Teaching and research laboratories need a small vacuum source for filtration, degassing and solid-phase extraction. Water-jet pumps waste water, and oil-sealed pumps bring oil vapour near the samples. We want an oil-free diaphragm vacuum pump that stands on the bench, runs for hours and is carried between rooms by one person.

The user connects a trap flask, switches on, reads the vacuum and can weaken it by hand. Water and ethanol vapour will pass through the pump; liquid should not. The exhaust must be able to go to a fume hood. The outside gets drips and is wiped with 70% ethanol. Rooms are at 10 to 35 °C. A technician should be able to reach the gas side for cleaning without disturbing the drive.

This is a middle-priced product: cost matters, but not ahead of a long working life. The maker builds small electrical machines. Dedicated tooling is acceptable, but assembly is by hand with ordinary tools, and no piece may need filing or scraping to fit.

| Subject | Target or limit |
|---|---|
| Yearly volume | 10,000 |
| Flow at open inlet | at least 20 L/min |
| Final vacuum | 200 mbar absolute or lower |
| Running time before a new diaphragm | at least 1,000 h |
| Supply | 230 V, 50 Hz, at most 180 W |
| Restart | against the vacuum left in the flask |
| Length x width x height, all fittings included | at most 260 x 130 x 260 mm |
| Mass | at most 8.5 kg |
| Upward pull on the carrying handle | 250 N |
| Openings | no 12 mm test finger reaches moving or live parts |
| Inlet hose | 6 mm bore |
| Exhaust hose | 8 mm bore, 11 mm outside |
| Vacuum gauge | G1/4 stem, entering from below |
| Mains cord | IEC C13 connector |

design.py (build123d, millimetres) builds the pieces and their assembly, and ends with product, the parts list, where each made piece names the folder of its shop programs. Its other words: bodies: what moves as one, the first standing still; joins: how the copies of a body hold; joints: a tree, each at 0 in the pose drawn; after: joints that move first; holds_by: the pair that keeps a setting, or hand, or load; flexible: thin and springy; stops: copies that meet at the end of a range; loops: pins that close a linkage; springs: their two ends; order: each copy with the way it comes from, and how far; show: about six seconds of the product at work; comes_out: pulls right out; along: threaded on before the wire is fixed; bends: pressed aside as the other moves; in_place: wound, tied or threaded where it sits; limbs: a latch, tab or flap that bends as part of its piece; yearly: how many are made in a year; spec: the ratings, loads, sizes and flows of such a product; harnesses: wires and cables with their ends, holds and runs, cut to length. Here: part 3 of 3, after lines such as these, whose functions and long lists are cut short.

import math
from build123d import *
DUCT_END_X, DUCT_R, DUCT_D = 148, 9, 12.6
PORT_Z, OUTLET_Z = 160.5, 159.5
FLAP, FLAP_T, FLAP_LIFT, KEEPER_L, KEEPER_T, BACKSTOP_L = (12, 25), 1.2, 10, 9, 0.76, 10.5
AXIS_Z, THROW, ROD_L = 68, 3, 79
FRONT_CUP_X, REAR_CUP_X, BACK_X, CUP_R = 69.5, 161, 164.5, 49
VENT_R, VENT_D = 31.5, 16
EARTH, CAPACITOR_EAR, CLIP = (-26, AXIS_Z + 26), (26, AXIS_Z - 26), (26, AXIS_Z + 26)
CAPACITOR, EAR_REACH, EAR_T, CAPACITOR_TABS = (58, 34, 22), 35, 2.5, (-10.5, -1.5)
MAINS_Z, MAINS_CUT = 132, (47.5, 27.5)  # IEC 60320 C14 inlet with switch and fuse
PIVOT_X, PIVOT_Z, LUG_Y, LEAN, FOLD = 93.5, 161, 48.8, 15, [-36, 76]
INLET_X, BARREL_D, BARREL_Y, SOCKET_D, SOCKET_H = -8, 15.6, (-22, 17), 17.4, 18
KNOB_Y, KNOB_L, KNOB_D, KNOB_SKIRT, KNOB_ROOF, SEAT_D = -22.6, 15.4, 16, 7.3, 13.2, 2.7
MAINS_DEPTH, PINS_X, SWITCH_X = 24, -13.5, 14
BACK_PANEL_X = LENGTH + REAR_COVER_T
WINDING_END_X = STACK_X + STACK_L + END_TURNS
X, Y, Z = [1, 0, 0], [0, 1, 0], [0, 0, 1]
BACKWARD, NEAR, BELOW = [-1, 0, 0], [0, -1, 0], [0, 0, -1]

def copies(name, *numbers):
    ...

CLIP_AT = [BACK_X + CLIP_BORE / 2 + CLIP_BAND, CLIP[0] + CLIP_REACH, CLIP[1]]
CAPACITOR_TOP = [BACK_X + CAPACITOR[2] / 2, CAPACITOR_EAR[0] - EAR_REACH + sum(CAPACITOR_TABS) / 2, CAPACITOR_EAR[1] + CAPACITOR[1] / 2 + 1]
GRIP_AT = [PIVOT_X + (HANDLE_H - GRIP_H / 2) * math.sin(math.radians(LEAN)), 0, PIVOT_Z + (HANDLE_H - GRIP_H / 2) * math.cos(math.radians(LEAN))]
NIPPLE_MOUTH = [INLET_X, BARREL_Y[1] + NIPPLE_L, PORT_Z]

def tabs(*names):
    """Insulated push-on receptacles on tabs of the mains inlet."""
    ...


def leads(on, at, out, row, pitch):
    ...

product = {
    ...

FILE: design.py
    "show": [
        {"move": {"switch": 18}, "seconds": 0.3},
        {"move": {"crank": 1440, "pointer": -216}, "seconds": 2.5, "steady": True},
        {"move": {"crank": 2160, "bleed": 720, "pointer": -50}, "seconds": 1.3, "steady": True},
        {"move": {"switch": 0, "pointer": 0}, "seconds": 0.5}, {"move": {"handle": FOLD[1]}, "seconds": 0.8}, {"move": {"handle": 0}, "seconds": 0.8},
    ],
    # Live: fuse, switch, protector, both windings. Neutral: the main winding, and the auxiliary one through the capacitor.
    "harnesses": [
        {"name": "Switch links", "after": "Mains inlet-1", "ends": {"inlet": tabs("L", "N"), "switch": tabs("1", "2")},
         "runs": [["inlet", 50, [140, -3, MAINS_Z], "switch"]],
         "wires": [["L", "inlet.L", "switch.1", "0.5 mm2 brown", 0.8], ["N", "inlet.N", "switch.2", "0.5 mm2 blue", 0.8]]},
        {"name": "Earth lead", "after": "Earth screw-1",
         "ends": {"inlet": tabs("E"), "case": {"on": "Earth screw-1", "by": "ring M4", "at": [BACK_X, *EARTH], "out": Z, "row": X}},
         "runs": [["inlet", 95, [140, -22, 131], [152, -34, 127], [165, -31, 117], "case"]],
         "wires": [["PE", "inlet.E", "case.1", "0.75 mm2 green-yellow"]]},
        # The leads are threaded through the vents as the rear housing goes on, and "common" is a splice in the end turns
        {"name": "Motor leads", "after": "Clip screw-1",
         "ends": {"switch": tabs("3", "4"), "winding": leads("Stator winding-1", [WINDING_END_X, 0, AXIS_Z + VENT_R + 1], X, Y, 2.5),
                  "protector": leads("Thermal protector-1", [WINDING_END_X, VENT_R + 1, AXIS_Z], X, Z, 3),
                  "capacitor": {"on": "Capacitor-1", "by": "spade 4.8", "at": CAPACITOR_TOP, "out": Z, "row": Y, "pitch": CAPACITOR_TABS[1] - CAPACITOR_TABS[0]}},
         "holds": {"clip": {"by": "Cable clip-1", "at": CLIP_AT, "along": BELOW}, "fork": {"at": [177, 18, 79], "along": NEAR}},
         "runs": [["switch", 105, [140, 26, 132], [152, 36, 128], [167, 35, 115], "clip", 27, "fork"],
                  {"via": ["fork", 41, "winding"], "cover": "sleeve"}, {"via": ["fork", 36, "protector"], "cover": "sleeve"}, ["fork", 40, "capacitor"]],
         "wires": [["L switched", "switch.3", "protector.1", "AWG20 brown", 0.8], ["common", "protector.2", "winding.1", "AWG20 black", 0.8],
                   ["N switched", "switch.4", "winding.2", "AWG20 blue", 0.8], ["N switched", "switch.4", "capacitor.1", "AWG20 blue", 0.7],
                   ["auxiliary", "capacitor.2", "winding.3", "AWG20 red", 0.7]]},
    ],
    "spec": {
        "volts": 230, "watts": 160, "rpm": 1400, "size": [215, 120, 235], "grams": 7500, "range_c": [7, 40], "meets": ["water", "ethanol"],
        "wetted": ["Hose nipple-1", "Inlet fitting-1", "Bleed knob-1", "Knob O-ring-1", "Gauge stem-1", "Head cover-1", "Head gasket-1", "Filter-1", "Valve plate-1",
                   *[f"Valve {part}-{n}" for part in ("flap", "shim", "keeper", "screw") for n in (1, 2)],
                   "Diaphragm-1", "Hold-down plate-1", "Hold-down screw-1", "Silencer-1", "Silencer plug-1",
                   "Inlet O-ring-1", "Outlet O-ring-1", "Gauge seal-1", "Nipple sealing ring-1"],
        "mates": [["Inlet fitting-1", "G1/4"], ["Valve plate-1", "G1/8"]],
        "loads": [{"on": "Handle-1", "newtons": 300, "way": Z, "at": GRIP_AT}, {"on": "Hold-down plate-1", "newtons": 270, "way": Z}, {"joint": "crank", "newton_metres": 0.8},
                  {"on": "Mains inlet-1", "newtons": 50, "way": X}],
        "flows": [{"of": "air", "bar": -0.8, "in": NIPPLE_MOUTH, "out": [DUCT_END_X - 3, 0, OUTLET_Z], "bore": 3,
                   "open": {"intake": FLAP_LIFT, "exhaust": FLAP_LIFT}, "shut": {"intake": 0, "exhaust": 0}}],  # the flaps open in turn
        "acts": [
            {"act": "lift", "mate": "bench", "grip": "Handle-1", "at": GRIP_AT, "by": ["suction"], "curve": [[0, 0], [1.5, 120], [3, 55], [100, 55]], "source": "worked"},
            {"act": "fold the handle", "joint": "handle", "from": 0, "to": 75, "grip": "Handle-1", "at": GRIP_AT, "hold": "Front housing-1",
             "by": [["Pivot O-ring-1", "Handle-1"], ["Pivot O-ring-2", "Handle-1"]], "curve": [[0, 0], [2, 2], [75, 1.6]], "source": "worked"},
            {"act": "hose on barb", "mate": "hose 6", "grip": "Hose nipple-1", "at": NIPPLE_MOUTH, "hold": "Inlet fitting-1", "by": ["hose stretched over the barbs"],
             "curve": [[0, 0], [4, 22], [8, 28], [14, 38]], "source": "worked"},
            {"act": "key press", "joint": "switch", "from": 0, "to": 18, "grip": "Mains rocker-1", "at": [BACK_PANEL_X + 6, SWITCH_X, MAINS_Z + 7], "hold": "Front housing-1",
             "by": [*copies("Switch spring", 1, 2), *[[f"Switch plunger-{n}", f"Contact blade-{n}"] for n in (1, 2)]],
             "curve": [[0, 4.8], [9, 0.3], [17.9, -4.2], [18, 4.8]], "source": "worked"},
            {"act": "set the bleed", "joint": "bleed", "from": 0, "to": 720, "grip": "Bleed knob-1", "at": [INLET_X, KNOB_Y - 10, PORT_Z + KNOB_D / 2], "hold": "Inlet fitting-1",
             "by": [["Knob O-ring-1", "Bleed knob-1"]], "curve": [[0, 120], [20, 50], [720, 45]], "source": "worked"},
        ],
    },
}
